**Background**
We guard large open sites such as quarries, solar parks and pipelines. Our crews need a tracked unmanned ground vehicle with a camera mast, which patrols by itself and carries tools and spares to the crew. Our own workshop will build and repair it, 20 a year.

**Goals**
- Carry 300 kg on a floor of at least 450 by 1,000 mm.
- Drive at 10 km/h. Climb, stop and hold on a firm 30° slope, fully loaded.
- Drive for four hours at 5 km/h on one charge.
- Free itself, or another vehicle, with a forward pull of 15 kN.
- Watch from at least 1.5 m above the ground, by day and night. The view turns without end, tilts from 40° down to 80° up, and moves at 50°/s or more.

**Constraints**
- It rides on our trailer, whose bed is 2,500 by 1,100 mm and takes 600 kg for the empty vehicle. It parks behind a roller door 2,200 mm high.
- Ground pressure fully loaded: at most 15 kPa, so that it may cross wet grass. Ground clearance: at least 140 mm.
- Supply 51.2 V, to suit our chargers; drive power 8 kW.
- It must stop safely by hand at the vehicle and by radio, to IEC 60204-1, and must hold with the power off. A dead vehicle must be towable.
- It works in rain, mud and scrub at up to 40 °C, and is washed with a hose.
- Our antennas screw onto a 5/8 inch, 11 threads per inch stud, and need a clear view of the sky.
- Price aim: 60,000 euros a vehicle, without cameras. Our workshop has no budget for tools that serve only this product.

# The design

### What the slope and the trailer ask

I start from 450 kg empty, but the pieces add up to about 516 kg, an estimate until one is weighed. Drives and tracks are therefore sized for 820 kg laden.

On 30° the weight pulls back with 820 × 9.81 × 0.5 = 4.0 kN. Rolling drag, taken as 6% of the load on the ground, adds 0.4 kN. That is 2.2 kN a track.

### A hull as wide as two drives

The drives lie across the hull, end to end. Each reaches 206 mm inward from a side 210 mm from the middle, which leaves 8 mm between them. Motors laid lengthwise would allow a narrower hull, but need bevel gears and the battery's room.

The tracks are 230 mm wide and bear on 1,323 mm of ground: 8,044 N / (2 × 0.23 × 1.323) = 13.2 kPa. Tracks of 180 mm would give 16.9 kPa and fail.

The front wheel is raised, so the track meets the ground as a ramp of about 31°. Raising the rear wheel too would end the contact at the last road wheel, 930 mm long, at 18.8 kPa. So the rear idler stays on the ground. Its axis, 127 mm up, lies below the belly, where no drive fits. The raised front wheel, at 305 mm, becomes the sprocket.

Sides of 5 mm and a belly of 4 mm are 5052 aluminium. Steel of 3 mm would weigh 1.8 times as much as the 5 mm sheet, which would eat into the trailer's margin of 84 kg.

### Eight road wheels that share the load

Fixed wheels would put the load on whichever one meets a stone. Two-wheel bogies share it without springs. They rock ±12°, about 31 mm at each wheel. A saddle under the beam lets the front bogies lift their leading wheel only 2.6°, about 7 mm, or the hull would dive over them. The price is a harder ride at the front.

Each track frame is a 60 by 60 by 4 mm S355 box, held by eight M12 bolts. Road wheels and return rollers share one aluminium spool, 12 in all, with bought polyurethane tyres and 6205 bearings.

### Keeping the track on at full pull

With the sprocket in front, forward drive tightens the top run, and the idler feels the pull twice. At 600 Nm and a 147 mm radius that is 2 × 4.08 = 8.2 kN. The recoil spring is preloaded by 80 mm × 114 N/mm = 9.1 kN, so the idler stays seated if the slack run's own tension, which counts twice, and the spring's tolerance take less than the 0.9 kN between. Both are to be worked out.

A stone may push the idler in by 50 mm. The spring then carries 14.8 kN at some 1,280 MPa, curvature included. It must be ordered hot coiled, tempered to 2,000 MPa, peened and preset.

The idler's slider runs in the raw beam on acetal pads with 0.8 mm of play. That saves machining a bore. With loose tubes, the felt wiper can open by about 0.5 mm, so the beam has a drain.

### A sprocket that wraps its own bearings

Hanging the sprocket on the gearbox would put the track's pull on the gearbox bearings. Instead, a 42CrMo4 shaft runs in two 30208 tapered bearings in an aluminium housing. The sprocket's drum reaches back over that housing, so the track pulls only 17 mm outside the middle of the outer bearing. Bending there is 14.8 kN × 17 mm = 252 Nm, or 40 MPa in the 40 mm shaft. Torsion at 600 Nm adds 48 MPa of shear, and at most 113 MPa in the 30 mm core between the keyways.

The teeth are ultra-high-molecular-weight polyethylene, milled in two halves.

### Torque, axis by axis

- **Tracks.** The slope needs 2.22 kN × 0.147 m = 326 Nm a side. A 12 Nm motor and a 30:1 gearbox give 343 Nm steady after losses, and the inverter allows 600 Nm. The spring brake holds 16 × 30 = 480 Nm, against 296 Nm from the slope alone. At the sprocket's rated 1,195°/s the vehicle does 11.0 km/h.
- **Pan and tilt.** Turning a head of about 0.3 kg·m² up to 85°/s in 0.2 s takes 2.2 Nm, and the motor's own rotor, behind 100:1, some 5 Nm more. The joint gives 30 Nm. The size 20 strain wave unit is chosen for its hollow middle, which passes the leads, and for its own crossed roller bearing. One module serves both axes. A slip ring makes pan endless; the tilt leads wind on a small drum.

### Eyes over the winch

A single post would stand in the winch's well, or behind it on the cover over the drives. A gantry of 50 by 50 by 2 mm steel box straddles the well, and leaves the winch below in reach. With about 30 kg on top and a 3 g jolt, 883 N acts 0.94 m above the legs' feet: 415 Nm a leg, 73 MPa.

The winch is bought whole. Its feet are threaded from below, so it is bolted to a plate on the bench, and the plate is screwed down from above. The winch's well has a 6 mm front wall with a 50 mm flange, to bear a hook that is drawn home.

### A cargo floor that is also the lid

The hatch closes the tub on a foam gasket, with spacers that limit the squeeze. Five 30 by 40 by 3 mm beams under it rest on ledges, so the payload does not crush the foam. All 300 kg on the middle of one beam gives about 80 MPa standing, and 240 MPa in a 3 g jolt, about the yield of 6061-T6.

The 8 kWh battery lies low, behind the middle. Driving at 5 km/h with 10% drag, as on soft ground, takes about 1.5 kW, and the electronics 0.2 kW: 6.8 kWh in four hours. The inverters sit on finned heat sinks in the hull's sides, so their heat goes straight outside.

Power and Ethernet leads run apart up the gantry, with keyed plugs at the drive cover and at the head. A stop makes the inverters brake. After 1.5 s the supply to contactors and brakes drops, and the springs hold.

### Twenty a year without tools

Hull, frames and gantry are mostly laser-cut sheet, folded where needed, and sawn tube, welded and powder coated. Wheels are turned from bar, as a casting pattern would serve only this product. Camera shells and buffer pods are sintered nylon, because moulds would break the price aim. Drives, reducers, winch, tracks and most of the electrics are bought.

### Building it and getting back in

Hull first, then bumper and winch. The drives go down through the nose opening and slide forward on saddles; the output units are bolted on from outside. Then come track frames, tracks, battery, electrics tray, decks, gantry and head. A handle at the rear opens both brakes for towing.

The gantry stands on the front deck, over the drive cover. To lift out a drive, the gantry on its 12 M10 bolts and the deck must come off first, besides the track, the output unit and the strut between the hull's sides. I accept that for a stiff mast.

### Check against the brief

- **Payload and floor:** floor met, a hatch 504 mm wide, with 1,140 mm clear between the front gate and the rear lip. 300 kg met if spread over the five beams, 240 / 5 = 48 MPa in that jolt; for a load on one beam, taller beams or a spreading board must be worked out.
- **Speed:** met, 11.0 km/h with the gearboxes that the slope asks for.
- **30° slope:** holding met. Stopping downhill at the inverters' 0.3 g needs a grip of (0.5 + 0.3) / 0.87 = 0.92, more than most ground gives, and may tip it forward; gentler braking and a lower speed downhill must be worked out, then tested. Climbing met for short climbs. A long one needs 326 Nm steady: gearboxes of 28:1 would give 320 Nm, 2% too little, and those of 30:1 give 343 Nm. That is only 5% over the need, with drag guessed and mass estimated, so a long climb is to be tested, and so is grip.
- **Four hours:** to be tested; 6.8 of 8 kWh expected.
- **15 kN pull:** missed with a full drum, where 400 Nm at 43 mm gives 9.3 kN steady and 14 kN peak. The winch is rated for 15 kN, but that needs rope paid out; to be tested. A pulley block on the anchor, with the hook led back to a new eye on the front edge of the well's floor, between the stowed hook and a pod, must double the line: 2 × 9.3 = 18.6 kN before losses, at half the speed. With rope paid out the winch can peak at 15 × 600 / 400 = 22.5 kN; the eye has to be worked out for that, and the tow plates for twice as much. To pull another vehicle that hard, this one must be tied back by its rear tow plates, as it weighs only 5 kN. The well's front wall is to be proof loaded.
- **View:** met; the tilt axis is 1,732 mm high, and the middles of the camera windows stay above 1,630 mm when tilted down; endless pan, 45° down to 90° up, 60°/s at the slower axis.
- **Trailer and door:** met; 2,240 mm long with the hook's strap, 922 mm wide over the antennas, 1,910 mm high at the worst tilt.
- **Empty mass:** about 516 kg, under the trailer's 600 kg; to be weighed. It misses my own 450 kg budget.
- **Ground pressure:** met on average, 13.2 kPa; a load at one end of the floor raises it there. 15 kPa lets the centre of mass lie only (15 / 13.2 - 1) × 1,323 / 6 = 30 mm off the contact's middle, and moving the 300 kg by some 80 mm uses that up. Its place has to be calculated, and the load's place fixed or the tracks widened to suit.
- **Clearance:** met; 180 mm under the hull, 162 mm at the frame flanges beside the tracks.
- **51.2 V and 8 kW:** met, two 4 kW motors.
- **Stopping and towing:** two buttons at the rear, one behind the mast's column, one on the front of the box under the head, and radio. The first three face the rear, out of reach of someone ahead of the bumper. The fourth is on the same circuit, 1,291 mm up and some 340 mm behind the tip of the hook's strap, so that person can reach it. The circuit is laid out for a category 1 stop, but that it meets IEC 60204-1 isn't shown; it is to be checked against the standard, then tested. Towing with the brakes held open is to be tested too.
- **Rain, hose and 40 °C:** to be tested.
- **Antennas:** thread met, on posts at the rear corners. The sky is open except toward the gantry and head, which hide a strip up to some 25° above the horizon. Would the buyer accept that strip? Posts some 0.7 m longer would clear it, but stand in the cameras' view.
- **Price:** not costed. Sheet, tube, sintered shells, shared wheels and one joint module serve it.

The model that follows lacks the eye for the doubled winch line, and its tow plates are not yet worked out for that pull. Both, the sums left open above and the buyer's answer about the antennas hold up its release.

design.py (build123d, millimetres) builds the pieces and their assembly, and ends with product, the parts list, where each made piece names the folder of its shop programs. Its other words: bodies: what moves as one, the first standing still; joins: how the copies of a body hold; joints: a tree, each at 0 in the pose drawn; stops: copies that meet at the end of a range; couples: gears, screws, belts and cables; followers: pushed along until they touch; springs: their two ends; cables: drawn only; order: each copy with the way it comes from, and how far; show: about six seconds of the product at work; carries: the load of its use; yearly: how many are made in a year; spec: the ratings, loads, sizes and flows of such a product; drives: what moves each axis; tools: tool points with their payload. Part 1 of 5:

FILE: design.py
"""Tracked UGV with a pan-tilt camera head on a gantry. x runs across, y to the rear, z up; the winch end is the front."""

import math
from functools import cache

from build123d import *


SIDES = (1, -1)  # the vehicle's left and right
X, Y, Z = (1, 0, 0), (0, 1, 0), (0, 0, 1)
FRONT, DOWN = (0, -1, 0), (0, 0, -1)
CLEAR = {3: 3.4, 4: 4.5, 5: 5.5, 6: 6.6, 8: 9, 10: 11, 12: 13.5, 16: 17.5}  # ISO 273, medium
PRESS, BEARING_FIT, WARM_FIT, SLIP, WELD_GAP = 0.02, 0.012, 0.035, 0.05, 0.3  # on the diameter; the warm fit holds steel rings in aluminium
SEAL_LIP, SEAL_GRIP, TYRE_GRIP = 1.2, 0.3, 4  # rubber is drawn so far into what it presses on
GLAND_THREAD = 20  # M20 x 1.5, EN 60423
CLINCH = {5: 6.4, 6: 8.7}  # holes for self-clinching nuts
FLANGE_HEADS = {8: (13, 18, 8.1), 10: (15, 22.3, 9.2), 12: (16, 26.6, 11.5)}  # DIN 6921: across flats, flange, height
DOWEL_D, DOWEL_L, DOWEL_HOLE = 5, 12, 8  # ISO 2338 m6 in reamed holes
DOWEL_SLOT = (DOWEL_D + 1, DOWEL_D + SLIP)  # length and width; the piece that is set on a pair of dowels has one hole and one slot
# Screws in metal are set with threadlocker, which also seals those that pass through the hull
# The drives' flanges, the frame flanges and all outer joints of pedestal and head are closed with liquid gasket

# Tracks
TRACK_X, TRACK_W, CARCASS, TREAD_H, TRACK_LINKS = 335, 230, 12, 20, 42
LUG_W, LUG_H, LUG_ROOT, LUG_TIP = 56, 26, 58, 32  # inner drive lugs
SPROCKET, SPROCKET_R = (-790, 305), 141  # links and teeth both have a pitch of 92.4 on the cords
WHEEL_R, IDLER_R, IDLER_Y = 75, 95, 733
GROUND_RUN = CARCASS + TREAD_H
IDLER = (IDLER_Y, GROUND_RUN + IDLER_R)

# Bogies, wheels and rollers
BOGIE_Y, BOGIE_REACH, BOGIE_RISE, BOGIE_SWING = (-440, 190), 150, 22, 12
DIVE_SWING, BOGIE_STOP_REACH, BOGIE_STOP_T, BOGIE_STOP_TIP = 2.6, 69, 6, 16  # a saddle under the beam keeps the hull from diving over its front bogie
WHEEL_Z = GROUND_RUN + WHEEL_R
PIVOT_Z = WHEEL_Z + BOGIE_RISE
ROLLER_Y, ROLLER_LIFT = (-500, -125), 1  # the top run rests on the rollers
ROCKER_T, ROCKER_TOP, PLATE_T, HANGER_T = 10, 31, 8, 6
AXLE_D, AXLE_HALF, AXLE_COLLAR, AXLE_THREAD, SPIGOT_D, SPIGOT_L = 25, 95, 30, 12, 18, 7
WHEEL_BEARING = (25, 52, 15)  # 6205-2RS, with C4 clearance for the tight seats
RIM_D, WHEEL_GAP, WHEEL_HALF, WHEEL_SEAT, WHEEL_NECK = 126, 35, 76, 33, (50, 29)  # the gap takes the lugs, the neck passes under the beam
IDLER_HALF, IDLER_SEAT, FORK_HALF = 55, 28, 58
BOSS_D, BUSH_D, BUSH_L, BUSH_FLANGE, WASHER_D, WASHER_T, END_PLAY = 42, 32, 25, 3, 52, 1.5, 0.2  # greased bushes behind V-rings
BOSS_HALF = AXLE_HALF - WASHER_T - END_PLAY - BUSH_FLANGE

# Track frame
BEAM, BEAM_WALL, BEAM_Z, BEAM_Y, BEAM_DRAIN = 60, 4, 200, (-528, 415), (8, -290)
ARM_W, ARM_FLANGE_T, BACKING_T, BACKING_W = 100, 10, 10, 190
ARM_BOLTS = [(y, z) for y in (-75, 75) for z in (208, 260)]
BAR_W, BAR_T, BAR_SCREWS, ROLLER_BAR_T, ROLLER_BAR_WALL = 50, 16, (-14, 14), 20, 2
HANGER_X, END_PLATE_T = 20, 10  # the hangers stand under the side walls of the beam
SLIDER, SLIDER_WALL, SLIDER_PLAY, PLUG_T, YOKE_T, RECOIL = 45, 4, 0.8, 15, 12, 50
SPRING_D, SPRING_BORE, SPRING_FREE, SPRING_FITTED, ROD_L = 50, 26, 560, 480, 600  # 9.1 kN of preload stays seated under 8.2 kN, twice the peak pull; the rod is long enough to unload it
SLIDER_Y = (BEAM_Y[0] + SPRING_FITTED + PLUG_T, BEAM_Y[1] + RECOIL)
PAD_D, PAD_H, PAD_PEG, PAD_GRIP, PAD_Y = 28, (BEAM - 2 * BEAM_WALL - SLIDER - SLIDER_PLAY) / 2, 12, 0.2, (SLIDER_Y[0] + 25, BEAM_Y[1] - 55)  # wear pads; they run in the raw beam, whose seam is scarfed
WIPER_W, SKID_T, SKID_W, SKID_Y, SKID_GAP = 12, 3, 44, (200, 300, 412), 3  # the skid's crest stands so far under the lugs

# Hull
HULL_X, HULL_T, HULL_BEND, BELLY_T, BELLY_BEND = 210, 5, 8, 4, 6
FLOOR_Z, FENDER_Z, FENDER_X, FENDER_Y, LIP_Z, LIP_END, TAIL_X = 186, 692, 444, (-850, 935), 645, 600, 428
TUB_X, BEND_Z = HULL_X - HULL_T, FENDER_Z - HULL_T - HULL_BEND
NOSE_Y, TAIL_Y, CHEEK_Y, CHEEK_Z = -909, 924, -950, 670
KEEL = [(NOSE_Y, 292), (-837, FLOOR_Z), (640, FLOOR_Z), (TAIL_Y, 450)]
SKIRT = [(80, 545), (180, 490), (430, 490), (LIP_END, 575)]
RAIL_Y, RAIL_Z, RAIL_W, TRIM_T = (-625, 290), (668, 735), 36, 3
CORNER_SCREWS = [(-748, 668), (-834, 668)]
CRADLE_Y, CRADLE_Z, CRADLE_T, CRADLE_BEND, SCUPPER = (-945, -763), 512, 6, 9, (-830, -800, 14)
CRADLE_TOP, CRADLE_FLANGE = 655, 50  # the flange stiffens the fairlead's wall against a hook that is drawn home
DRAIN_Y, LIMBER, TAIL_DECK_Y, TAIL_LIP, TAIL_DECK_X = (-560, 0, 400), 20, 712, 35, 208.5  # the tail deck reaches over to the fenders' bends
BULKHEAD_Y, TRAY_Z, TRAY_X, TRAY_T, TRAY_FLANGE, TRAY_SCREW = (-190, 630), 480, 190, 4, 25, (170, 24)
CROSS_Y, CROSS_W, CROSS_T = -370, 60, 20
FLOOR_BEAM_H, FLOOR_BEAM_WALL, FOOT_BACKING_T, STAY_T = 40, 4, 15, 5
FAN, FAN_Z, FAN_SCREWS = (120, 25), 300, [(a * 52.5, b * 52.5) for a in SIDES for b in SIDES]  # 120 mm fan
SINK, SINK_AT, SINK_BASE, FINS, FIN_T, FIN_H, SINK_WINDOW = (235, 180), (-340, 560), 8, 16, 2.5, 32, (208, 156)
LAMP_GLAND, ANTENNA_GLAND, VENT_AT = SIDE_GLANDS = [(-700, 620), (850, 580), (-20, 600)]
SOCKET_LEADS, WALL_HOLE, SPONSON_WALL_Y, SPONSON_DRAINS = (180, 595), 28, 200, (230, 400)
SOCKET_AT, SOCKET_SCREWS = (375, 595), [(a, b) for a in (-24, 24) for b in (-24, 24)]
FLANGE_GASKET_T, FLANGE_GAP = 1.5, 1.2  # under sockets and isolator, free and squeezed
STOP_X, STOP_Z, STOP_HOLE, ISOLATOR_Z, CHARGE_AT, RELEASE_AT = 140, 620, 22.4, 590, (-100, 520), (100, 520)  # on the rear wall; IEC 60947-5-1, 22 mm
TOW_T, TOW_EYE, GUARD_AT = 10, (972, 520), (985, 465)

# Track drive, measured outward from the hull's side
PAD_T, PILOT_D, DRIVE_D, DRIVE_PCD, DRIVE_BOLTS, DRIVE_RATIO = 8, 130, 184, 165, 8, 30
GEAR_FACE, MOTOR_BOX, RELEASE_PORT = -HULL_T - PAD_T, 104, (76, -158)
SADDLE_X, SADDLE_T, SADDLE_END = (78, 182), 5, -600
STRUT_AT, STRUT_D = (-677, 252), 25
SHAFT_D, STUB_D, SHAFT_Z = 40, 50, (-80, 218)
KEYS = DRIVE_KEY, HUB_KEY = (STUB_D, 14, 9, 5.5, -50, 56), (SHAFT_D, 12, 8, 5, 172, 80)  # DIN 6885 A, in opposite pairs: shaft, width, height, depth, middle, length
TAPER_BEARING, TAPER_SEATS, HOUSING_END, HOUSING_FLANGE = (40, 80, 19.75), (10, 98), 130, 12  # 30208
HUB_NOSE, HUB_D, HUB_FACE, HUB_PCD, HUB_BOLTS, CAP_T = 55, 70, 210, 104, 5, 16
HUB_START = TAPER_SEATS[1] + TAPER_BEARING[2]
DISC_T, RING_T, RING_D, CAGE_D, CAGE_WALL, PINS, PIN_D, PIN_R = 10, 6, 216, 139.7, 3, 5, 18, 92
TEETH, TOOTH_W, TOOTHED_T, TEETH_Z, RING_PLAY = 10, LUG_W / 2 + 2, 40, TRACK_X - HULL_X, 0.7  # two halves, face to face

# Decks and bed
DECK_T, DECK_Y = 8, -440
DECK_Z = FENDER_Z + DECK_T
DECK_SCREWS = [(s * x, -465) for s in SIDES for x in (250, 385)]
PANEL_T, DECK_DRAINS = 4, [(s * x, y) for s in SIDES for x, y in ((185, -700), (120, -500))]
HANDLE_X, HANDLE_Y, HANDLE_SPAN, HANDLE_H, MAST_SOCKETS = 172, -580, 120, 58, [(-115, -610), (115, -610)]
NOSE_OPENING, NOSE_GASKET_T, NOSE_GAP = (180, -738, -425), 2, 1.7
PANEL_SCREWS = [(s * 191, -749 + 84 * k) for s in SIDES for k in range(5)] + [(x, y) for x in (-95, 0, 95) for y in (-749, -413)]
PANEL_Z = BEND_Z + NOSE_GAP
HATCH_X, HATCH_Y, HATCH_T, HATCH_LIP, GASKET_T, HATCH_GAP = 252, (-375, 765), 4, 64, 3, 2  # spacers stop the foam at a third of squeeze
HATCH_Z = FENDER_Z + HATCH_GAP
HATCH_ROWS = [-357 + 182 * k for k in range(7)]
SIDE_SCREWS = [(s * 236, y) for s in SIDES for y in HATCH_ROWS]
NOSE_SCREWS, TAIL_SCREWS = ([(s * 80, HATCH_ROWS[k]) for s in SIDES] for k in (0, -1))
HATCH_SCREWS = SIDE_SCREWS + NOSE_SCREWS + TAIL_SCREWS
HATCH_BEAM, HATCH_BEAM_X, LEDGE, LEDGE_Y = (30, 40, 3), TUB_X - 2, (10, 20), (-200, 580)
BED_X, BED_Y, BAY, BAYS, RIB_T, RIB_W, BED_PANEL_T = 385, DECK_Y + 5, 260, 5, 6, 42, 2
BED_FOOT_T, BED_TUBE, BED_WALL, BED_TUBE_Z, BED_PANEL_H, BED_LEDGE_W = 4, 30, 2, (76, 245), 240, 66
BED_Z = FENDER_Z + BED_FOOT_T
BED_L = BAY * BAYS + RIB_T
BED_SCREWS = [(BED_X - 37, BED_Y + BAY * (k + 0.5)) for k in range(BAYS)]
FENDER_SCREWS = [p for p in DECK_SCREWS + SIDE_SCREWS + BED_SCREWS if p[0] > 0]
GATE_Y, GATE_RIBS, GATE_SCREWS = (-400, 790), [(0, 0), (-130, 1), (130, 1)], (125, 195)
GATE_HALF, GATE_Z = BED_X - RIB_W / 2 - BED_PANEL_T, BED_Z + 2
LASHING_AT, LASHING_SCREWS = (-68, 112), (-24, 24)
POST_AT, POST_D, POST_WALL, POST_Z, POST_SOCKET, POST_CAP = (398, 905), 35, 3, (636, 1125), (54, 60), 18
STUD_D, STUD_PITCH, STUD_L = 15.875, 2.309, 15  # 5/8-11 UNC survey thread
KNOB_Z = 658

# Electrics on the tray: width, length, height and places
UNITS = {
    "Inverter": ((150, 170, 66), []),  # on the heat sinks
    "Contactor": ((58, 58, 72), [(150, 70), (150, 180)]),
    "Fuse": ((36, 80, 36), [(150, 295), (80, 295), (37, 295), (8, 180), (150, -70)]),  # main, winch, charging, converters, sockets
    "Minus bar": ((36, 70, 30), [(8, 70)]),
    "Winch contactor": ((70, 70, 46), [(70, 85)]),
    "Socket relay": ((46, 46, 40), [(80, -70), (20, 425)]),  # payload, charging
    "Precharge unit": ((36, 44, 24), [(80, 185)]),
    "Converter 24 V": ((76, 150, 40), [(-140, 120)]),
    "Converter 12 V": ((76, 150, 40), [(-55, 120)]),
    "Safety relay": ((82, 100, 90), [(-26, 305)]),
    "Computer": ((150, 130, 58), [(-105, 545)]),
    "Radio": ((70, 110, 36), [(30, 555)]),
    "Network switch": ((70, 110, 30), [(140, 555)]),
}
UNIT_BASE, UNIT_EAR, STUD_H = 4, 8, 8
BOARD, BOARD_T, BOARD_AT, BOARD_LIFT = (110, 80), 1.6, (-125, 345), 8
BOARD_PLUGS = {"12 V": (25, -32), "coils": (-23, -33), "CAN": (-46, -8), "left front": (25, 32), "right front": (-25, 32)}
BOARD_HOLES = [(a * (BOARD[0] / 2 - 5), b * (BOARD[1] / 2 - 5)) for a in (-1, 0, 1) for b in SIDES]
BATTERY, BATTERY_Y, BATTERY_RAIL, TERMINAL_AT = (360, 700, 240), 220, (20, 40), (105, 410)
POLES, POLE_H = (-35, 0, 35), 18  # minus, data, plus
BATTERY_SCREWS = [(a * 120, b * (BATTERY[1] / 2 + 25)) for a in SIDES for b in SIDES]

# Bumper, lamps, pods and winch
BUMPER_D, BUMPER_WALL, BUMPER_BEND, BUMPER_SWEEP, BUMPER_Y, BUMPER_Z = 26.9, 2.3, 80, 25, -978, (525, 677)
BUMPER_T, BUMPER_BOLTS, BUMPER_EYE = 6, [(y, z) for y in (-880, -926) for z in (480, 630)], (-1020, 488)
LAMP_PANEL_Y, LAMP_PANEL_X, LAMP_PANEL_H, LAMP_PANEL_T, LAMP_WING = -856, 414, 180, 3, 58
LAMP_X, MARKER_X = 300, 386
SENSOR_LEAD_X, LEAD_HOLE, ARM_EYE, POD_LEAD = 238, 11, (-1000, 575), 10  # ways for the leads
LAMP_Z, LAMP_SCREWS, MARKER_SCREWS = sum(BUMPER_Z) / 2, (-28, 28), (-34, 34)
SWEEP_SIN, SWEEP_COS = math.sin(math.radians(BUMPER_SWEEP)), math.cos(math.radians(BUMPER_SWEEP))
BUMPER_END = (LAMP_PANEL_X + 36 * SWEEP_SIN, LAMP_PANEL_Y - 36 * SWEEP_COS)
BUMPER_KNEE = BUMPER_END[0] - (BUMPER_END[1] - BUMPER_Y) * SWEEP_COS / SWEEP_SIN
LOWER_TUBE_L = (BUMPER_END[0] - HULL_X - BUMPER_T) / SWEEP_COS
POD_FRAME = Pos(0, -1075, 530) * Rot(5, 0, 0)
POD_X, POD_W, POD_DEPTH, POD_HALF, POD_WALL, POD_PLATE_T, POD_BEAM_Z = 179, 60, 136, 138, 4, 6, 105
POD_SENSORS, POD_SCREWS, POD_SEAM, SENSOR_D, LENS_D = (104, -58), (-120, 60), 30, 24, 32
WINCH_AT, DRUM_R, WINCH_FEET = (0, -852, 612), 40, [(a * 62, b * 38) for a in SIDES for b in SIDES]  # 124 x 76 winch pattern
WINCH_RIB, WINCH_RIB_X, WINCH_PLATE, WINCH_PLATE_T = (20, 25, 148), 92, (105, 72), 10
WINCH_SCREWS = [(a * WINCH_RIB_X, b * 62) for a in SIDES for b in SIDES]
WINCH_PLATE_Z = CRADLE_Z + CRADLE_T + WINCH_RIB[1]
WINCH_FOOT = WINCH_PLATE_Z + WINCH_PLATE_T - WINCH_AT[2]
FAIRLEAD_Z, FAIRLEAD_BOLTS, FAIRLEAD_T, WINCH_GLANDS = 592, (-76, 76), 20, [(115, 645), (155, 645)]  # 6 inch hawse pattern
THROAT, THROAT_R, ROPE_WINDOW, ROPE_D = (112, 22), 9, (124, 44), 6  # the rope meets only the rounded throat
HOOK_LEAN = (8, -5, 0)

# Gantry and pedestal
MAST_Y, TUBE, TUBE_WALL, LEG_X, KNEE_Z, GANTRY_TOP, CROSS_BEAM_Z = -778, 50, 2, 330, 1115, 1265, 1050
SHOULDER_RUN, MITRE = GANTRY_TOP - TUBE / 2 - KNEE_Z, 22.5
FOOT_X, FOOT_Y, FOOT_T, GUSSET_T, GUSSET_H = (256, 368), (-850, -550), 8, 4, 185
FOOT_BOLTS = [(x, y) for x in (278, 328) for y in (-830, -700, -572)]
COLUMN, COLUMN_WALL, COLUMN_Z = (150, 100), 4, CROSS_BEAM_Z - TUBE / 2
LEG_L, SHOULDER_L, TOP_L = KNEE_Z - DECK_Z - FOOT_T, SHOULDER_RUN * math.sqrt(2), LEG_X - SHOULDER_RUN - COLUMN[0] / 2
TUBE_HOLE, SHOULDER_HOLES, TOP_HOLES, MAST_STOP_Z = 6, (25, SHOULDER_L - 25), (65,), 1130
BOX, BOX_H, BOX_ROOF, BOX_EDGE, BOX_GLAND, BOX_SOCKET, BOX_STOP = (196, 175), 45, 8, 5, (-79, 57), (55, 18), (-16, 18)
BOX_SCREWS = [(a * 86, b * 77) for a in SIDES for b in SIDES]
BOX_Z, MAST_GLANDS, BOX_UNITS = GANTRY_TOP + PLATE_T, [(x, -16) for x in (-32, 32, 0)], [(36, 26), (-36, 26)]
INTERCOM, INTERCOM_Z, INTERCOM_PORT, INTERCOM_SCREWS = (136, 214, 86), 1150, (17, -129, 32), [(a * 56, b * 95) for a in SIDES for b in SIDES]
PEDESTAL_D, PEDESTAL_FOOT, PILLAR_D, PILLAR_H, PILLAR_PCD, SLEEVE_D, SLEEVE_WALL = 164, 42, 16, 60, 144, 120, 3
TABLE_D, TABLE_H, TABLE_T, TABLE_FLOOR = 246, 35, 17, 12
PILLAR_Z = BOX_Z + BOX_H + PEDESTAL_FOOT
HEAD_Z = PILLAR_Z + PILLAR_H + TABLE_H

# Head, measured from the top of the pedestal
BASE_D, BASE_FOOT_D, BASE_H, BASE_ROOM, BASE_PCD, BASE_FLANGE, FLUTES, FLUTE_D, FLUTE_PCD = 198, 228, 74, 176, 212, 8, 12, 44, 238
BASE_SOCKET, SPOT_D, SPOT_R = (150, 43), 30, 102  # angle and height; its spot face
PLUG_THREAD, PLUG_ELBOW = 22, (30, 32)  # M22 x 1.5 coupling
PAN_SEAL, PAN_FACE = (140, 170, 12), 106  # DIN 3760
TURRET_D, TURRET_Z, NECK_Z, NECK_X, SCOOP_R, TILT_Z = 192, 75, 190, 42, 155, 277
NECK_SCREWS = [(a * 23, b * 58) for a in SIDES for b in SIDES]
NECK_DOWELS = [(3, e * 70) for e in SIDES]
BODY_X, BODY_RIM, BODY_TOP, BODY_WEB, BODY_EYE, COVER_T, PURGE_X = 37, 11, 100, 10, (-94, 40), 3, -8
BODY_SHAPE = [(-86, NECK_Z - TILT_Z), (86, NECK_Z - TILT_Z), (110, -45), (110, BODY_TOP), (-140, BODY_TOP), (-140, -38, 40)]
COVER_SCREWS = [(-134.5, 75), (-134.5, 0), (-30, -81.5), (30, -81.5), (104.5, -20), (104.5, 60), (-15, 94.5)]
COVER_DOWELS = [(-134.5, 38), (104.5, 20)]
TILT_RANGE, OVERRUN, STOP_PIN_D, STOP_PIN_R, STOP_PIN_ANGLE, STOP_GROOVE = (-90, 45), 2, 8, 46, 160, 10  # the pin meets its groove's ends 3 degrees past the range
STOP_BOSS_D, STOP_BOSS_H, SEAL_ROOM = 116, 5, 70
SWITCH_AT, SWITCH, SWITCH_SCREWS = (-90, -12), (44, 12), (-15, 15)
HOOD_TOP, HOOD_SLOPE, HOOD_LENS, HOOD_SCREWS, HOOD_CABLE = 157, -30, 126, (-25, 85), (-12, -75)
EYE_X, EYE_CENTRE, EYE_R, EYE_FRONT, EYE_BACK, EYE_WALL, EYE_CORNER, EYE_CHIN = 47, 72, 118, -134, 110, 3, 38, (-81, -90, 20)
DOME_STEP = 0.2  # the dome stays just inside the rim of the frame
FRAME_Y, EYE_ARM_T, EYE_ARM_HALF = (-70, -55), 12, 42
ARM_SCREWS = [(54, z) for z in (-30, 0, 30)]
SHELL_SCREWS = [(x, s * z) for x, z in ((58, 70), (160, 60)) for s in SIDES]
DOME_SCREWS, SEAM_W, SEAM_DEPTH = [(175, 0), (86, 104), (86, -104)], 1.5, 0.8
CAMERA_X, CAMERA_SCREWS = 120, [(a * 31, b * 31) for a in SIDES for b in SIDES]
LASER_SCREWS, LASER_LEAD = [(84, -62), (124, -62)], (104, -66)
LASER_WINDOW, DAY_WINDOW, SMALL_WINDOWS, GLASS_T = (92, 82, 66, 40), (114, 20, 104, 108), [(84, -58), (140, -58)], 2

# Joint module of pan and tilt, measured from its output face
JOINT_RATIO, REDUCER_D, REDUCER_Z, REDUCER_PCD, OUTPUT_D, OUTPUT_PCD, JOINT_SCREWS = 100, 90, (-31, -11), 80, 54, 42, 6
JOINT_FLANGE_D, JOINT_SEAT, JOINT_PCD, JOINT_END, JOINT_MOUTH = 116, -39, 104, -71, 72
STATOR_D, ROTOR_D, ROTOR_BORE, MOTOR_Z = 70, 41, 30, (-48, -34)
ROTOR_BEARING, ROTOR_BEARING_Z, TILT_BEARING = (25, 37, 7), -60, (20, 32, 7)  # 6805 and 6804
BRAKE_D, BRAKE_Z, BRAKE_PCD, BRAKE_LEAD, LEAD_R = 56, (-69, -60), 49, (4, 21), 31
SPINDLE_D, SPINDLE_BORE, SPINDLE_END, SPINDLE_FLANGE, SPINDLE_PILOT, SPINDLE_PORT, PORT_D, SPINDLE_FLAT = 20, 14, -124, 4, 24, -79.5, 8.5, 14
JOINT_BOARD_D, JOINT_BOARD_BORE, EYE_HUB_PCD, SLIP_RING_PCD, SLIP_RING_TIP = 89, 30, 52, 35, 10.4
EYE_HUB_L, EYE_HUB_BOSS, EYE_HUB_SPIGOT, SET_SCREW_Z, CLAMP_AT, CLAMP_SEAT, CLAMP_BORE, CLAMP_SLIT, CLAMP_CUT = 21, 44, 28, 14, (-16, 14.5), 7.5, 9, 3, (7, 8.5)
LEAD_DRUM_R, LEAD_DRUM_Z = 22, (-83.5, -78)
MAGNET_D, MAGNET_H, MAGNET_Z, ENCODER_R = 29, 6, JOINT_END - 4, 17.75  # the encoder's ring, in the board's bore, and the chip beside it
PLUG_IN, PLUG_ON, PLUG_R = -93, -55, 31.5  # the board's two plugs: angles and radius

FASTENERS = {
    "Axle screw": "DIN6921 M12x30", "Frame bolt": "DIN6921 M12x30", "Bracket screw": "DIN6921 M8x25", "Strut bolt": "DIN6921 M10x30",
    "Tension rod": f"ROD M16x{ROD_L}", "Tension nut": "ISO4032 M16", "Lock nut": "ISO4035 M16",
    "Drive bolt": "ISO4762 M10x45", "Sprocket bolt": "ISO4762 M10x25", "Cap screw": "ISO4762 M12x30", "Pin screw": "ISO4762 M8x20",
    "Battery screw": "ISO4762 M8x25", "Tray screw": "ISO4762 M5x12", "Unit screw": "ISO4762 M5x10", "Inverter screw": "ISO4762 M5x12", "Board screw": "ISO4762 M3x16",
    "Isolator screw": "ISO4762 M5x12", "Socket screw": "ISO4762 M5x12", "Corner screw": "ISO7380 M6x12",
    "Fender nut": "CLINCH M6", "Bed nut": "CLINCH M6", "Nose nut": "CLINCH M6", "Hull nut": "CLINCH M5",
    "Deck screw": "ISO7380 M6x20", "Fan screw": "ISO4762 M4x30", "Handle screw": "ISO4762 M5x12", "Hatch screw": "ISO7380 M6x16", "Nose screw": "ISO7380 M6x16",
    "Bed screw": "ISO7380 M6x16", "Gate screw": "ISO7380 M6x12", "Lashing screw": "ISO7380 M6x16",
    "Bumper bolt": "DIN6921 M10x30", "Bumper nut": "DIN6926 M10", "Lamp screw": "ISO4762 M5x12", "Pod screw": "ISO4762 M6x16", "Pod insert": "INSERT M6x12",
    "Winch bolt": "DIN6921 M8x25", "Winch plate screw": "ISO4762 M10x30", "Fairlead bolt": "ISO4762 M10x30", "Fairlead nut": "DIN6926 M10",
    "Gantry bolt": "DIN6921 M10x35", "Intercom screw": "ISO4762 M4x16", "Box screw": "ISO4762 M6x55",
    "Pillar bolt": "ISO4762 M8x65", "Table screw": "ISO4762 M8x40", "Base screw": "ISO4762 M6x30", "Slip ring screw": "ISO4762 M3x10",
    "Reducer screw": "ISO4762 M4x25", "Brake screw": "ISO4762 M3x12", "Joint board screw": "ISO4762 M3x8", "Joint screw": "ISO4762 M4x16", "Output screw": "ISO4762 M4x25",
    "Neck screw": "ISO4762 M6x25", "Cover screw": "ISO7380 M3x10", "Hood screw": "ISO4762 M4x16", "Eye hub screw": "ISO4762 M4x12", "Set screw": "ISO4026 M6x10", "Switch screw": "ISO4762 M4x20",
    "Clamp screw": "ISO4762 M5x20", "Dowel": f"ISO2338 {DOWEL_D}x{DOWEL_L}", "Stop pin": f"ISO2338 {STOP_PIN_D}x16", "Rim screw": "ISO7380 M4x6",
    "Frame screw": "ISO4762 M4x25", "Camera screw": "ISO4762 M4x12", "Laser screw": "ISO4762 M4x22", "Shell screw": "TAPPING 4.2x25", "Dome screw": "ISO4762 M4x16",
}


# Sketches, features and places

def outline(points, plane=Plane.XY):
    """A face through (u, v) or (u, v, corner radius)."""
    if sum(a[0] * b[1] - b[0] * a[1] for a, b in zip(points, [*points[1:], points[0]])) < 0:
        points = points[::-1]
    with BuildSketch() as sketch:
        Polygon(*[p[:2] for p in points], align=None)
        for u, v, *radius in points:
            if radius:
                fillet(sketch.vertices().sort_by_distance((u, v, 0))[0], radius[0])
    return plane * sketch.sketch


def both_sides(points):
    """Half an outline, and its mirror image in u."""
    return [*points, *[(-u, *rest) for u, *rest in reversed(points)]]


def rounded(u0, u1, v0, v1, radius=0, plane=Plane.XY):
    corner = (radius,) if radius else ()
    return outline([(u0, v0, *corner), (u1, v0, *corner), (u1, v1, *corner), (u0, v1, *corner)], plane)


def dowel_slot(dowels, plane=Plane.XY):
    """Takes the second dowel of a pair and points at the first, so that their distance is free."""
    (u0, v0), (u1, v1) = dowels
    with BuildSketch() as sketch:
        with Locations((u1, v1)):
            SlotOverall(*DOWEL_SLOT, rotation=math.degrees(math.atan2(v1 - v0, u1 - u0)))
    return plane * sketch.sketch


def half_section(points):
    """The profile of a turned piece through (r, z) or (r, z, chamfer)."""
    corners = []
    for k, (r, z, *chamfered) in enumerate(points):
        if not chamfered:
            corners.append((r, z))
            continue
        for other in (points[k - 1], points[(k + 1) % len(points)]):
            way = (Vector(*other[:2]) - Vector(r, z)).normalized() * chamfered[0]
            corners.append((r + way.X, z + way.Y))
    return outline(corners, Plane.XZ)


def strip(points, thickness, radius, plane):
    """The section of a bent sheet: one face runs through the points, the metal lies on their left."""
    ways = [(Vector(*b) - Vector(*a)).normalized() for a, b in zip(points, points[1:])]
    near, far = [], []
    for point, a, b in zip(points, [ways[0], *ways], [*ways, ways[-1]]):
        inner = Vector(*point) + Vector(-(a + b).Y, (a + b).X) * (thickness / (1 + a.dot(b)))
        radii = () if a is b else (radius + thickness, radius) if a.cross(b).Z > 0 else (radius, radius + thickness)
        near.append((*point, *radii[:1]))
        far.append((inner.X, inner.Y, *radii[1:]))
    return outline(near + far[::-1], plane)


def at(point, way=Z, x_way=None):
    """A place whose z axis points that way."""
    return Plane(origin=point, x_dir=x_way, z_dir=way).location


def rounds(points, d, length, way=Z, mode=Mode.ADD):
    """Cylinders that start at the points."""
    with Locations(*[at(p, way) for p in points]):
        Cylinder(d / 2, length, align=(Align.CENTER, Align.CENTER, Align.MIN), mode=mode)


def holes(points, d, depth, way=Z):
    rounds(points, d, depth, way, Mode.SUBTRACT)


def circle_of(count, pcd, z=0, start=0):
    return [(pcd / 2 * math.cos(a), pcd / 2 * math.sin(a), z) for a in (math.radians(start + 360 * k / count) for k in range(count))]


def level(points, z):
    return [(x, y, z) for x, y in points]


def outward(s, x, y, z, turn=0):
    """A place on side s whose z axis points away from the hull."""
    return at((s * x, y, z), (s, 0, 0), (0, math.cos(math.radians(turn)), math.sin(math.radians(turn))))


def upright(s, x, thickness, y=0, z=0):
    """The place of a plate that stands lengthwise on side s, from x outward."""
    return at((min(s * x, s * (x + thickness)), y, z), X, Y)


def across(x, y, z):
    """The place of a plate that stands across the vehicle, from y forward."""
    return at((x, y, z), FRONT, X)


def ring(bore, outside, z0, z1):
    with BuildPart() as part:
        revolve(half_section([(bore / 2, z0), (outside / 2, z0), (outside / 2, z1), (bore / 2, z1)]), Axis.Z)
    return part.part


def box_tube(w, h, wall, length, mitres=(0, 0)):
    """Cold-formed hollow section along z; a mitre moves an end by its tangent times x."""
    with BuildPart() as part:
        with BuildSketch(Plane.XY.offset(-w)):
            RectangleRounded(w, h, 2 * wall)
            RectangleRounded(w - 2 * wall, h - 2 * wall, wall, mode=Mode.SUBTRACT)
        extrude(amount=length + 2 * w)
        for z, mitre, keep in zip((0, length), mitres, (Keep.TOP, Keep.BOTTOM)):
            split(bisect_by=Plane((0, 0, z), z_dir=(-math.tan(math.radians(mitre)), 0, 1)), keep=keep)
    return part.part


def tangent(a, radius_a, b, radius_b):
    """The direction from both centres to the run that passes clockwise from wheel a to wheel b."""
    return math.atan2(b[1] - a[1], b[0] - a[0]) + math.acos((radius_a - radius_b) / math.dist(a, b))


def under_top_run(y, depth):
    """The height of the line that lies so far inside the track's top run."""
    return SPROCKET[1] + (SPROCKET_R - depth - (y - SPROCKET[0]) * math.cos(TOP_RUN)) / math.sin(TOP_RUN)


TOP_RUN = tangent(SPROCKET, SPROCKET_R, IDLER, IDLER_R)
PIN_PHASE = math.degrees(TOP_RUN) + 180 / TEETH
ROAD_WHEELS = [(y + reach, WHEEL_Z) for y in BOGIE_Y for reach in (-BOGIE_REACH, BOGIE_REACH)]
ROLLERS = [(y, under_top_run(y, WHEEL_R - ROLLER_LIFT)) for y in ROLLER_Y]
WHEELS = ROAD_WHEELS + ROLLERS
BAR_Z = (BEAM_Z + (BEAM + ROLLER_BAR_T) / 2, BEAM_Z - (BEAM + BAR_T) / 2)  # over the beam in front, under it in the middle
SKID_Z = under_top_run(SKID_Y[1], LUG_H + SKID_GAP)


# Standard parts

def fastener_size(name):
    kind, size = FASTENERS[name].split()
    return kind, *(float(v) for v in f"{size.lstrip('M')}x0".split("x")[:2])


@cache
def make_fastener(name):
    kind, d, length = fastener_size(name)
    flats = {8: 13, 10: 16, 12: 18, 16: 24}.get(d)
    with BuildPart() as part:
        if kind in ("DIN6921", "DIN6926"):
            flats, flange, height = FLANGE_HEADS[d] if length else (15, 21.8, 13.5)
            revolve(half_section([(0, 0), (flange / 2, 0), (flange / 2, 0.15 * d), (flats / 2 - 1, 0.4 * d), (0, 0.4 * d)]), Axis.Z)
            with BuildSketch():
                RegularPolygon(flats / 2, 6, major_radius=False)
            extrude(amount=height)
        elif kind in ("ISO4032", "ISO4035", "ISO4017"):
            with BuildSketch():
                RegularPolygon(flats / 2, 6, major_radius=False)
            extrude(amount={"ISO4032": 0.925, "ISO4035": 0.5, "ISO4017": 0.63}[kind] * d)
        elif kind == "ISO4762":
            head = {3: 5.5, 4: 7, 5: 8.5, 6: 10}.get(d, flats)
            revolve(half_section([(0, 0), (head / 2, 0), (head / 2, d, d / 10), (0, d)]), Axis.Z)
        elif kind in ("ISO7380", "TAPPING"):
            head = 1.75 * d if d > 5 else 1.9 * d
            revolve(half_section([(0, 0), (head / 2, 0), (head / 2, 0.1 * d), (0.38 * head, 0.35 * d), (0.4 * d, 0.55 * d), (0, 0.55 * d)]), Axis.Z)
        elif kind == "CLINCH":
            rounds([(0, 0, 0)], *{5: (8.7, 2), 6: (11, 4)}[d])
            rounds([(0, 0, 0)], CLINCH[d], 0.9, DOWN)
        if kind == "ISO2338":
            revolve(half_section([(0, 0), (d / 2, 0, d / 10), (d / 2, length, d / 10), (0, length)]), Axis.Z)
        elif length:
            rounds([(0, 0, 0)], d + (kind == "INSERT"), length, DOWN)
        if kind == "INSERT" or not length:
            holes([(0, 0, -length - 1)], d, length + 2 * d)
        if kind in ("ISO4762", "ISO7380"):
            with BuildSketch(Plane.XY.offset(0.45 * d if kind == "ISO4762" else 0.15 * d)):
                RegularPolygon(0.3 * d, 6, major_radius=False)
            extrude(amount=d, mode=Mode.SUBTRACT)
    return part.part


@cache
def make_inner_ring(bore, outside, width):
    return ring(bore, bore + 0.32 * (outside - bore), 0, width)


@cache
def make_outer_ring(bore, outside, width):
    return ring(bore + 0.32 * (outside - bore) + 0.1, outside, 0, width)


def threaded_body(top):
    """The hexagon and thread that glands, plugs and sockets share, under this half section."""
    with BuildPart() as part:
        with BuildSketch():
            RegularPolygon(12, 6, major_radius=False)
        extrude(amount=5)
        revolve(half_section([(0, -8), (GLAND_THREAD / 2, -8), *top]), Axis.Z)
    return part.part


@cache
def make_gland():
    with BuildPart() as part:
        add(threaded_body([(GLAND_THREAD / 2, 7), (12, 7), (12, 24, 4), (0, 24)]))
        holes([(0, 0, -8)], 14, 32)
    return part.part


@cache
def make_vent():
    return threaded_body([(GLAND_THREAD / 2, 9, 2), (0, 9)])


@cache
def make_drain_plug():
    return threaded_body([(GLAND_THREAD / 2, 6, 0.5), (0, 6)])


@cache
def make_mast_socket():
    return threaded_body([(GLAND_THREAD / 2, 4), (PLUG_THREAD / 2, 4), (PLUG_THREAD / 2, 17, 1), (0, 17)])


@cache
def make_mast_plug():
    """A coupling nut and an elbow, whose lead leaves toward x."""
    reach, height = PLUG_ELBOW
    with BuildPart() as part:
        revolve(half_section([(PLUG_THREAD / 2, 7), (14, 7, 1), (14, 21, 1), (11, 21), (11, height + 11, 4), (0, height + 11), (0, 17), (PLUG_THREAD / 2, 17)]), Axis.Z)
        rounds([(0, 0, height)], 18, reach, X)
    return part.part


# Hull

@cache
def make_hull_side_left():
    """The notches that the fender's bend leaves at belly and cross member are welded shut and dressed flush."""
    bend_z, inset = FENDER_Z - 22, 6
    with BuildPart() as part:
        (nose, knee), (chin, _), (heel, _), (_, tail) = KEEL
        web = [(chin - inset, FLOOR_Z - inset), (heel + inset / 2, FLOOR_Z - inset), (FENDER_Y[1], tail), (FENDER_Y[1], bend_z), (CHEEK_Y, CHEEK_Z, 10), (CHEEK_Y, 460, 10), (nose - inset, 430, 10), (nose - inset, knee - 2)]
        extrude(outline(web, Plane.YZ.offset(TUB_X)), HULL_T)
        fender = [(TUB_X, bend_z), (TUB_X, FENDER_Z), (FENDER_X, FENDER_Z), (FENDER_X, LIP_Z)]
        extrude(strip(fender[::-1], HULL_T, HULL_BEND, Plane.XZ.offset(-LIP_END)), LIP_END - FENDER_Y[0])
        extrude(strip([(TAIL_X, FENDER_Z), *fender[1::-1]], HULL_T, HULL_BEND, Plane.XZ.offset(-FENDER_Y[1])), FENDER_Y[1] - LIP_END)
        holes([(FENDER_X - HULL_T, *p) for p in CORNER_SCREWS], CLINCH[6], HULL_T, X)
        holes([(TUB_X, *SPROCKET)], PILOT_D + 1, HULL_T, X)
        holes([(TUB_X, SPROCKET[0] + u, SPROCKET[1] + v) for u, v, _ in circle_of(DRIVE_BOLTS, DRIVE_PCD)], CLEAR[10], HULL_T, X)
        holes([(TUB_X, y + u, z) for y in BOGIE_Y for u, z in ARM_BOLTS], CLEAR[12], HULL_T, X)
        holes([(TUB_X, *p) for p in (*BUMPER_BOLTS, STRUT_AT)], CLEAR[10], HULL_T, X)
        holes([(TUB_X, *p) for p in SIDE_GLANDS], GLAND_THREAD, HULL_T, X)
        holes([(TUB_X, *SOCKET_LEADS)], WALL_HOLE, HULL_T, X)
        with BuildSketch(Plane.YZ.offset(TUB_X)):
            with Locations(SINK_AT):
                RectangleRounded(*SINK_WINDOW, 5)
            add(rounded(*SCUPPER[:2], CRADLE_Z + CRADLE_T, CRADLE_Z + CRADLE_T + SCUPPER[2], 3))  # drains the winch's well
        extrude(amount=HULL_T, mode=Mode.SUBTRACT)
        holes(level(FOOT_BOLTS, FENDER_Z), CLEAR[10], HULL_T, DOWN)
        holes(level(FENDER_SCREWS, FENDER_Z), CLINCH[6], HULL_T, DOWN)
        holes([(*POST_AT, FENDER_Z)], POST_D + 1, HULL_T, DOWN)
    return part.part


def make_hull_side_right():
    with BuildPart() as part:
        add(make_hull_side_left())
        mirror(about=Plane.YZ, mode=Mode.REPLACE)
    return part.part


@cache
def make_skirt():
    with BuildPart() as part:
        extrude(outline([(SKIRT[0][0], LIP_Z), *[(*p, 10) for p in SKIRT], (LIP_END, LIP_Z)]), HULL_T)
        with BuildSketch():
            with Locations((290, 612)):
                SlotOverall(110, 36)  # hand hold
        extrude(amount=HULL_T, mode=Mode.SUBTRACT)
    return part.part


def make_belly():
    with BuildPart() as part:
        path = [(NOSE_Y, CRADLE_Z), *KEEL, (TAIL_Y, FENDER_Z), (TAIL_DECK_Y, FENDER_Z), (TAIL_DECK_Y, FENDER_Z - TAIL_LIP)]
        extrude(strip(path, BELLY_T, BELLY_BEND, Plane.YZ), TUB_X, both=True)
        extrude(rounded(-TAIL_DECK_X, TAIL_DECK_X, TAIL_DECK_Y + BELLY_BEND + BELLY_T, TAIL_Y - BELLY_BEND - BELLY_T, plane=Plane.XY.offset(FENDER_Z)), -BELLY_T)
        holes([(s * STOP_X, TAIL_Y, STOP_Z) for s in SIDES], STOP_HOLE, BELLY_T, FRONT)
        for x, z in (CHARGE_AT, (0, ISOLATOR_Z), RELEASE_AT):
            holes([(x, TAIL_Y, z)], 44, BELLY_T, FRONT)
            holes([(x + u, TAIL_Y, z + v) for u, v in SOCKET_SCREWS], CLINCH[5], BELLY_T, FRONT)
        holes(level(TAIL_SCREWS, FENDER_Z), CLINCH[6], BELLY_T, DOWN)
        holes([(0, y, FLOOR_Z) for y in DRAIN_Y], GLAND_THREAD, BELLY_T)
    return part.part


def make_winch_cradle():
    """Its floor has no hole, and drains through the hull's sides."""
    with BuildPart() as part:
        front, back = CRADLE_Y
        extrude(strip([(front - CRADLE_FLANGE, CRADLE_TOP - CRADLE_T), (front, CRADLE_TOP - CRADLE_T), (front, CRADLE_Z), (back, CRADLE_Z), (back, BEND_Z)], CRADLE_T, CRADLE_BEND, Plane.YZ), TUB_X, both=True)
        with BuildSketch(Plane.XZ.offset(-front)):
            with Locations((0, FAIRLEAD_Z)):
                RectangleRounded(*ROPE_WINDOW, 12)
        extrude(amount=-CRADLE_T, mode=Mode.SUBTRACT)
        holes([(x, front, FAIRLEAD_Z) for x in FAIRLEAD_BOLTS], CLEAR[10], CRADLE_T, Y)
        holes([(x, back, z) for x, z in WINCH_GLANDS], GLAND_THREAD, CRADLE_T, FRONT)
    return part.part


@cache
def make_winch_rib():
    with BuildPart() as part:
        Box(*WINCH_RIB)
        holes([(0, -WINCH_RIB[1] / 2, y) for x, y in WINCH_SCREWS if x > 0], 10, WINCH_RIB[1], Y)
    return part.part


def make_winch_plate():
    """The winch is bolted to it on the bench, and both are screwed down from above."""
    x, y = WINCH_PLATE
    with BuildPart() as part:
        extrude(rounded(-x, x, -y, y, 8), WINCH_PLATE_T)
        holes(level(WINCH_FEET, 0), CLEAR[8], WINCH_PLATE_T)
        holes(level(WINCH_SCREWS, 0), CLEAR[10], WINCH_PLATE_T)
    return part.part


@cache
def make_bulkhead():
    height = TRAY_Z - FLOOR_Z - BELLY_T
    with BuildPart() as part:
        extrude(strip([(0, 0), (0, height), (-40, height)], BELLY_T, BELLY_BEND, Plane.YZ), TUB_X, both=True)
        for s in SIDES:
            extrude(outline([(s * TUB_X, 0), (s * TUB_X, LIMBER), (s * (TUB_X - LIMBER), 0)], Plane.XZ), BELLY_T, mode=Mode.SUBTRACT)  # lets water through to a drain plug
        holes([(s * TRAY_SCREW[0], -TRAY_SCREW[1], height) for s in SIDES], CLINCH[5], BELLY_T, DOWN)
    return part.part


def make_cross_member():
    with BuildPart() as part:
        Box(CROSS_W, CROSS_T, 2 * TUB_X)
        holes([(y - CROSS_Y, CROSS_T / 2, x) for x, y in NOSE_SCREWS], 6, 15, FRONT)
    return part.part


def nose_outline(inset=0):
    return rounded(inset - TUB_X, TUB_X - inset, CRADLE_Y[1] + inset, CROSS_Y - CROSS_W / 2 - inset, 2 * inset)


def nose_opening():
    half, front, back = NOSE_OPENING
    return rounded(-half, half, front, back, 15)


def make_nose_frame():
    """The drives are lowered through it."""
    with BuildPart() as part:
        extrude(nose_outline(), PANEL_T)
        extrude(nose_opening(), PANEL_T, mode=Mode.SUBTRACT)
        holes(level(PANEL_SCREWS, 0), CLINCH[6], PANEL_T)
    return part.part


@cache
def make_drive_saddle():
    """A drive slides forward on two of them, and rests in line with its hole until it is bolted."""
    (nose, knee), (chin, keel) = KEEL[:2]
    floor, radius, rise = FLOOR_Z + BELLY_T, DRIVE_D / 2 + 0.3, 56
    top, tip = SPROCKET[1] - radius, chin + 2.5 + (nose - chin) * rise / (knee - keel)
    with BuildPart() as part:
        extrude(outline([(chin + 2.5, floor, 10), (SADDLE_END, floor), (SADDLE_END, top, 10), (SPROCKET[0], top), (SPROCKET[0], floor + rise), (tip, floor + rise)]), SADDLE_T)
        holes([(*SPROCKET, 0)], 2 * radius, SADDLE_T)
    return part.part


def make_fan_bracket():
    half = FAN[0] / 2 + 5
    with BuildPart() as part:
        extrude(outline(both_sides([(half, FLOOR_Z + BELLY_T + FLOOR_BEAM_H - FAN_Z), (half, half, 8)])), BELLY_T)
        holes([(0, 0, 0)], FAN[0] - 4, BELLY_T)
        holes(level(FAN_SCREWS, 0), 4, BELLY_T)
    return part.part


def sink_section():
    half, pitch = SINK[0] / 2, (SINK[0] - FIN_T) / (FINS - 1)
    comb = [(half - pitch * k - u, SINK_BASE + v) for k in range(FINS) for u, v in ((0, 0), (0, FIN_H), (FIN_T, FIN_H), (FIN_T, 0))]
    return [(-half, 0), (half, 0), *comb[1:-1]]


@cache
def make_heat_sink():
    """Welded over a window in the hull's side, with its fins upright in the open air; an inverter is screwed to its bare back, on paste."""
    with BuildPart() as part:
        extrude(outline(sink_section()), SINK[1] / 2, both=True)
        holes([(y, 0, z) for z, y in unit_holes("Inverter")], 5, SINK_BASE, Y)
    return part.part


@cache
def make_hatch_ledge():
    with BuildPart() as part:
        extrude(rounded(-LEDGE[0] / 2, LEDGE[0] / 2, -LEDGE[1] / 2, LEDGE[1] / 2), LEDGE_Y[1] - LEDGE_Y[0])
    return part.part


@cache
def make_tow_plate():
    """An eye for a shackle, to tow, lift or tie down; it also carries the guard."""
    with BuildPart() as part:
        extrude(outline([(850, 475, 10), (850, 530, 10), (1008, 556, 36), (1008, 440, 22)]), TOW_T)
        holes([(*TOW_EYE, 0)], 26, TOW_T)
    return part.part


def make_guard_tube():
    """Stands further back than the buttons, handles and socket of the rear wall."""
    return ring(POST_D - 2 * POST_WALL, POST_D, -HULL_X, HULL_X)


@cache
def make_floor_beam():
    """Ties the arms of both track frames together."""
    return box_tube(ARM_W, FLOOR_BEAM_H, FLOOR_BEAM_WALL, 2 * (TUB_X - BACKING_T))


SPONSON_HALF = (FENDER_X - HULL_T - HULL_X) / 2

@cache
def make_sponson():
    """Closes the room between the hull's side and its skirt; the part behind its wall, which the hand hold opens, is drained."""
    (front, knee), first, second, (back, hip) = SKIRT
    path = [(front + 6, FENDER_Z - HULL_T), (front + 6, knee + 4), (first[0] + 2, first[1] + 6), (second[0] - 2, second[1] + 6), (back - 6, hip + 4), (back - 6, FENDER_Z - HULL_T)]
    with BuildPart() as part:
        extrude(strip(path, BELLY_T, BELLY_BEND, Plane.YZ), SPONSON_HALF, both=True)
        fillet(part.edges().filter_by(Axis.Y).group_by(Axis.Z)[-1], HULL_BEND)
        holes([(0, front + 6, SOCKET_AT[1])], 44, BELLY_T, Y)
        holes([(u, front + 6, SOCKET_AT[1] + v) for u, v in SOCKET_SCREWS], CLINCH[5], BELLY_T, Y)
        holes([(0, y, first[1] + 6) for y in SPONSON_DRAINS], 16, BELLY_T)
    return part.part


@cache
def make_sponson_wall():
    """Welded all round, it keeps the back of the socket dry and out of reach."""
    with BuildPart() as part:
        extrude(outline(both_sides([(SPONSON_HALF, SKIRT[1][1] + 6 + BELLY_T), (SPONSON_HALF, FENDER_Z - HULL_T, HULL_BEND)])), BELLY_T)
    return part.part


@cache
def make_wall_grommet():
    r = (WALL_HOLE + SEAL_GRIP) / 2
    with BuildPart() as part:
        revolve(half_section([(10, 3), (18, 3, 1), (18, 0), (r, 0), (r, -9, 1), (10, -9)]), Axis.Z)
    return part.part


@cache
def make_drive_pad():
    """Leads the sprocket's overhung pull into the belly in front and the strut behind."""
    (nose, knee), (chin, floor) = KEEL[:2]
    back, top = STRUT_AT[0] + 25, SPROCKET[1] + 102
    with BuildPart() as part:
        extrude(outline([(nose + BELLY_T, top, 40), (nose + BELLY_T, knee + 2, 10), (chin + 3, floor + BELLY_T, 10), (back, floor + BELLY_T), (back, SPROCKET[1], 40), (back - 75, top, 40)]), PAD_T)
        holes([(*SPROCKET, 0)], PILOT_D + 1, PAD_T)
        holes([(*STRUT_AT, 0), *[(SPROCKET[0] + u, SPROCKET[1] + v, 0) for u, v, _ in circle_of(DRIVE_BOLTS, DRIVE_PCD)]], CLEAR[10], PAD_T)
    return part.part


def make_drive_strut():
    half = TUB_X - PAD_T
    with BuildPart() as part:
        add(ring(0, STRUT_D, -half, half))
        for s in SIDES:
            holes([(0, 0, s * half)], 10, 24, (0, 0, -s))
    return part.part


@cache
def make_arm_backing():
    with BuildPart() as part:
        extrude(rounded(-BACKING_W / 2, BACKING_W / 2, FLOOR_Z + BELLY_T, 282, 8), BACKING_T)
        holes(level(ARM_BOLTS, 0), CLEAR[12], BACKING_T)
    return part.part


@cache
def make_foot_backing():
    middle = (FOOT_BOLTS[0][0] + FOOT_BOLTS[-1][0]) / 2
    with BuildPart() as part:
        extrude(rounded(-38, 38, FOOT_Y[0] + 2, FOOT_Y[1], 8), FOOT_BACKING_T)
        holes([(x - middle, y, 0) for x, y in FOOT_BOLTS], 10, FOOT_BACKING_T)
    return part.part


@cache
def make_battery_rail():
    with BuildPart() as part:
        Box(*BATTERY_RAIL, BATTERY[0])
        holes([(0, BATTERY_RAIL[1] / 2, x) for x, y in BATTERY_SCREWS if y > 0], 8, 26, FRONT)
    return part.part


@cache
def make_post_socket():
    d, height = POST_SOCKET
    floor = POST_Z[0] - (FENDER_Z - HULL_T - height)
    with BuildPart() as part:
        revolve(half_section([(10, 0), (d / 2, 0, 1), (d / 2, height), (POST_D / 2 + 0.25, height, 0.5), (POST_D / 2 + 0.25, floor), (10, floor)]), Axis.Z)
        holes([(d / 2, 0, KNOB_Z - POST_Z[0] + floor)], 8, 10, (-1, 0, 0))
    return part.part


@cache
def make_post_web():
    """Holds the antenna's socket from the hull's side."""
    top, tip = FENDER_Z - HULL_T, POST_AT[0] - POST_SOCKET[0] / 2
    with BuildPart() as part:
        extrude(outline([(HULL_X, top - 10), (HULL_X + 10, top), (tip, top), (tip, top - 52), (HULL_X, top - 40)]), STAY_T / 2, both=True)
    return part.part


@cache
def make_post_stay():
    """Holds it from the sponson."""
    top, root, tip = FENDER_Z - HULL_T, SKIRT[-1][0] - 6, POST_AT[1] - POST_SOCKET[0] / 2
    with BuildPart() as part:
        extrude(outline([(root, top), (tip, top), (tip, top - 52), (root, top - 24)]), STAY_T)
    return part.part


@cache
def make_side_rail_left():
    (front, back), (low, top), x = RAIL_Y, RAIL_Z, FENDER_X + TRIM_T
    with BuildPart() as part:
        extrude(strip([(x, low), (x, top), (x - RAIL_W, top)], TRIM_T, TRIM_T, Plane.XZ.offset(-back)), back - front)
        extrude(outline([(front, low), (front, top - 10), (-705, top - 10, 6), (-705, low, 4)], Plane.YZ.offset(FENDER_X)), TRIM_T)
        fillet(part.edges().filter_by(Axis.Z).filter_by_position(Axis.X, x - RAIL_W - 1, x - RAIL_W + 1), 20)
        with BuildSketch(Plane.XY.offset(top)):
            with Locations((x - 23, front + 55)):
                SlotOverall(80, 12, rotation=90)  # lashing slot
        extrude(amount=-TRIM_T, mode=Mode.SUBTRACT)
    return part.part


def make_side_rail_right():
    with BuildPart() as part:
        add(make_side_rail_left())
        mirror(about=Plane.YZ, mode=Mode.REPLACE)
    return part.part


@cache
def make_corner_plate():
    with BuildPart() as part:
        extrude(outline([(-715, 690, 4), (-715, 648, 4), (-800, 638, 20), (-898, 520, 6), (-917, 520, 6), (-917, 704, 6)]), TRIM_T)
        holes(level(CORNER_SCREWS, 0), CLEAR[6], TRIM_T)
    return part.part


# Decks

def make_front_deck():
    with BuildPart() as part:
        extrude(outline(both_sides([(408, DECK_Y, 4), (408, -722, 4), (437, -722, 4), (437, FENDER_Y[0], 8), (250, -925, 40), (197, -925, 20), (197, -772, 45)])), DECK_T)
        extrude(outline(both_sides([(200, -667, 10), (200, -478, 10), (152, -478, 10), (148, -552, 10), (112, -552, 15), (85, -522, 30)])), DECK_T, mode=Mode.SUBTRACT)
        holes([(0, -732, 0), *[(s * 228, -837, 0) for s in SIDES]], 24, DECK_T)
        holes([(s * 80, -732, 0) for s in SIDES], 14, DECK_T)
        holes([(s * 230, -882, 0) for s in SIDES], 9, DECK_T)
        holes([(s * x, y, 0) for s in SIDES for x, y in FOOT_BOLTS], CLEAR[10], DECK_T)
        holes(level(DECK_SCREWS, 0), CLEAR[6], DECK_T)
        holes(level(DECK_DRAINS, 0), 5, DECK_T)
    return part.part


HANDLE_FEET = [(s * HANDLE_X, HANDLE_Y + e * HANDLE_SPAN / 2) for s in SIDES for e in SIDES]


def make_nose_plate():
    """The cover of the drive bay, under the front deck; rain runs off it into the winch's well."""
    with BuildPart() as part:
        extrude(nose_outline(2), PANEL_T)
        holes(level(PANEL_SCREWS, 0), CLEAR[6], PANEL_T)
        holes(level(HANDLE_FEET, 0), CLEAR[5], PANEL_T)
        holes(level(MAST_SOCKETS, 0), GLAND_THREAD, PANEL_T)
    return part.part


def make_nose_gasket():
    with BuildPart() as part:
        extrude(nose_outline(2), NOSE_GASKET_T)
        extrude(nose_opening(), NOSE_GASKET_T, mode=Mode.SUBTRACT)
        holes(level(PANEL_SCREWS, 0), CLEAR[6], NOSE_GASKET_T)
    return part.part


@cache
def make_handle():
    half = HANDLE_SPAN / 2
    with BuildPart() as part:
        with BuildLine(Plane.YZ):
            FilletPolyline((-half, 0), (-half, HANDLE_H), (half, HANDLE_H), (half, 0), radius=16)
        with BuildSketch():
            with Locations((0, -half)):
                Circle(4)
        sweep()
        rounds([(0, e * half, 0) for e in SIDES], 13, 14)
        holes([(0, e * half, 0) for e in SIDES], 5, 12)
    return part.part


def make_hatch():
    """The cargo floor. It lifts out between the gates, by the two hand holds in its rear lip."""
    front, back = HATCH_Y
    with BuildPart() as part:
        extrude(strip([(front, 0), (back, 0), (back, HATCH_LIP)], HATCH_T, BELLY_BEND, Plane.YZ), HATCH_X, both=True)
        fillet([*part.edges().filter_by(Axis.Z).group_by(Axis.Y)[0], *part.edges().filter_by(Axis.Y).group_by(Axis.Z)[-1]], 12)
        with BuildSketch(Plane.XZ.offset(-back)):
            with Locations(*[(s * 62, 38) for s in SIDES]):
                SlotOverall(100, 28)
        extrude(amount=HATCH_T, mode=Mode.SUBTRACT)
        holes(level(HATCH_SCREWS, 0), CLEAR[6], HATCH_T)
    return part.part


@cache
def make_hatch_beam():
    """Welded under the hatch; its ends put the payload on the ledges, past the gasket."""
    return box_tube(*HATCH_BEAM, 2 * HATCH_BEAM_X)


def make_hatch_gasket():
    with BuildPart() as part:
        extrude(rounded(-HATCH_X, HATCH_X, HATCH_Y[0], HATCH_Y[1] - 12, 12), GASKET_T)
        extrude(rounded(-HATCH_X + 32, HATCH_X - 32, HATCH_Y[0] + 32, HATCH_Y[1] - 43, 12), GASKET_T, mode=Mode.SUBTRACT)
        holes(level(HATCH_SCREWS, 0), 11.5, GASKET_T)  # they keep the spacers
    return part.part


@cache
def make_hatch_spacer():
    return ring(6.4, 12, 0, HATCH_GAP)


# Bed and antennas

def rib(inner):
    """An upright of the bed, which reaches so far inward from the middle of the tubes."""
    half, top = RIB_W / 2, BED_TUBE_Z[1] + RIB_W / 2
    with BuildPart() as part:
        extrude(outline([(-inner, 0), (half, 0), (half, top, half - 1), (-inner, top, min(inner - 1, 45))]), RIB_T)
        holes([(0, z, 0) for z in BED_TUBE_Z], BED_TUBE + WELD_GAP, RIB_T)
    return part.part


@cache
def make_bed_rib():
    return rib(RIB_W / 2)


@cache
def make_bed_end():
    with BuildPart() as part:
        add(rib(90))
        holes([(LASHING_AT[0], LASHING_AT[1] + v, 0) for v in LASHING_SCREWS], CLINCH[6], RIB_T)
    return part.part


@cache
def make_gate_end():
    with BuildPart() as part:
        add(make_bed_rib())
        holes([(0, z, 0) for z in GATE_SCREWS], CLINCH[6], RIB_T)
    return part.part


@cache
def make_bed_tube():
    return ring(BED_TUBE - 2 * BED_WALL, BED_TUBE, 0, BED_L)


@cache
def make_tube_plug():
    shank = (BED_TUBE - 2 * BED_WALL + SLIP) / 2
    with BuildPart() as part:
        revolve(half_section([(0, 3), (BED_TUBE / 2, 3, 1.5), (BED_TUBE / 2, 0), (shank, 0), (shank, -12, 1), (shank - 2, -12), (shank - 2, 0), (0, 0)]), Axis.Z)
    return part.part
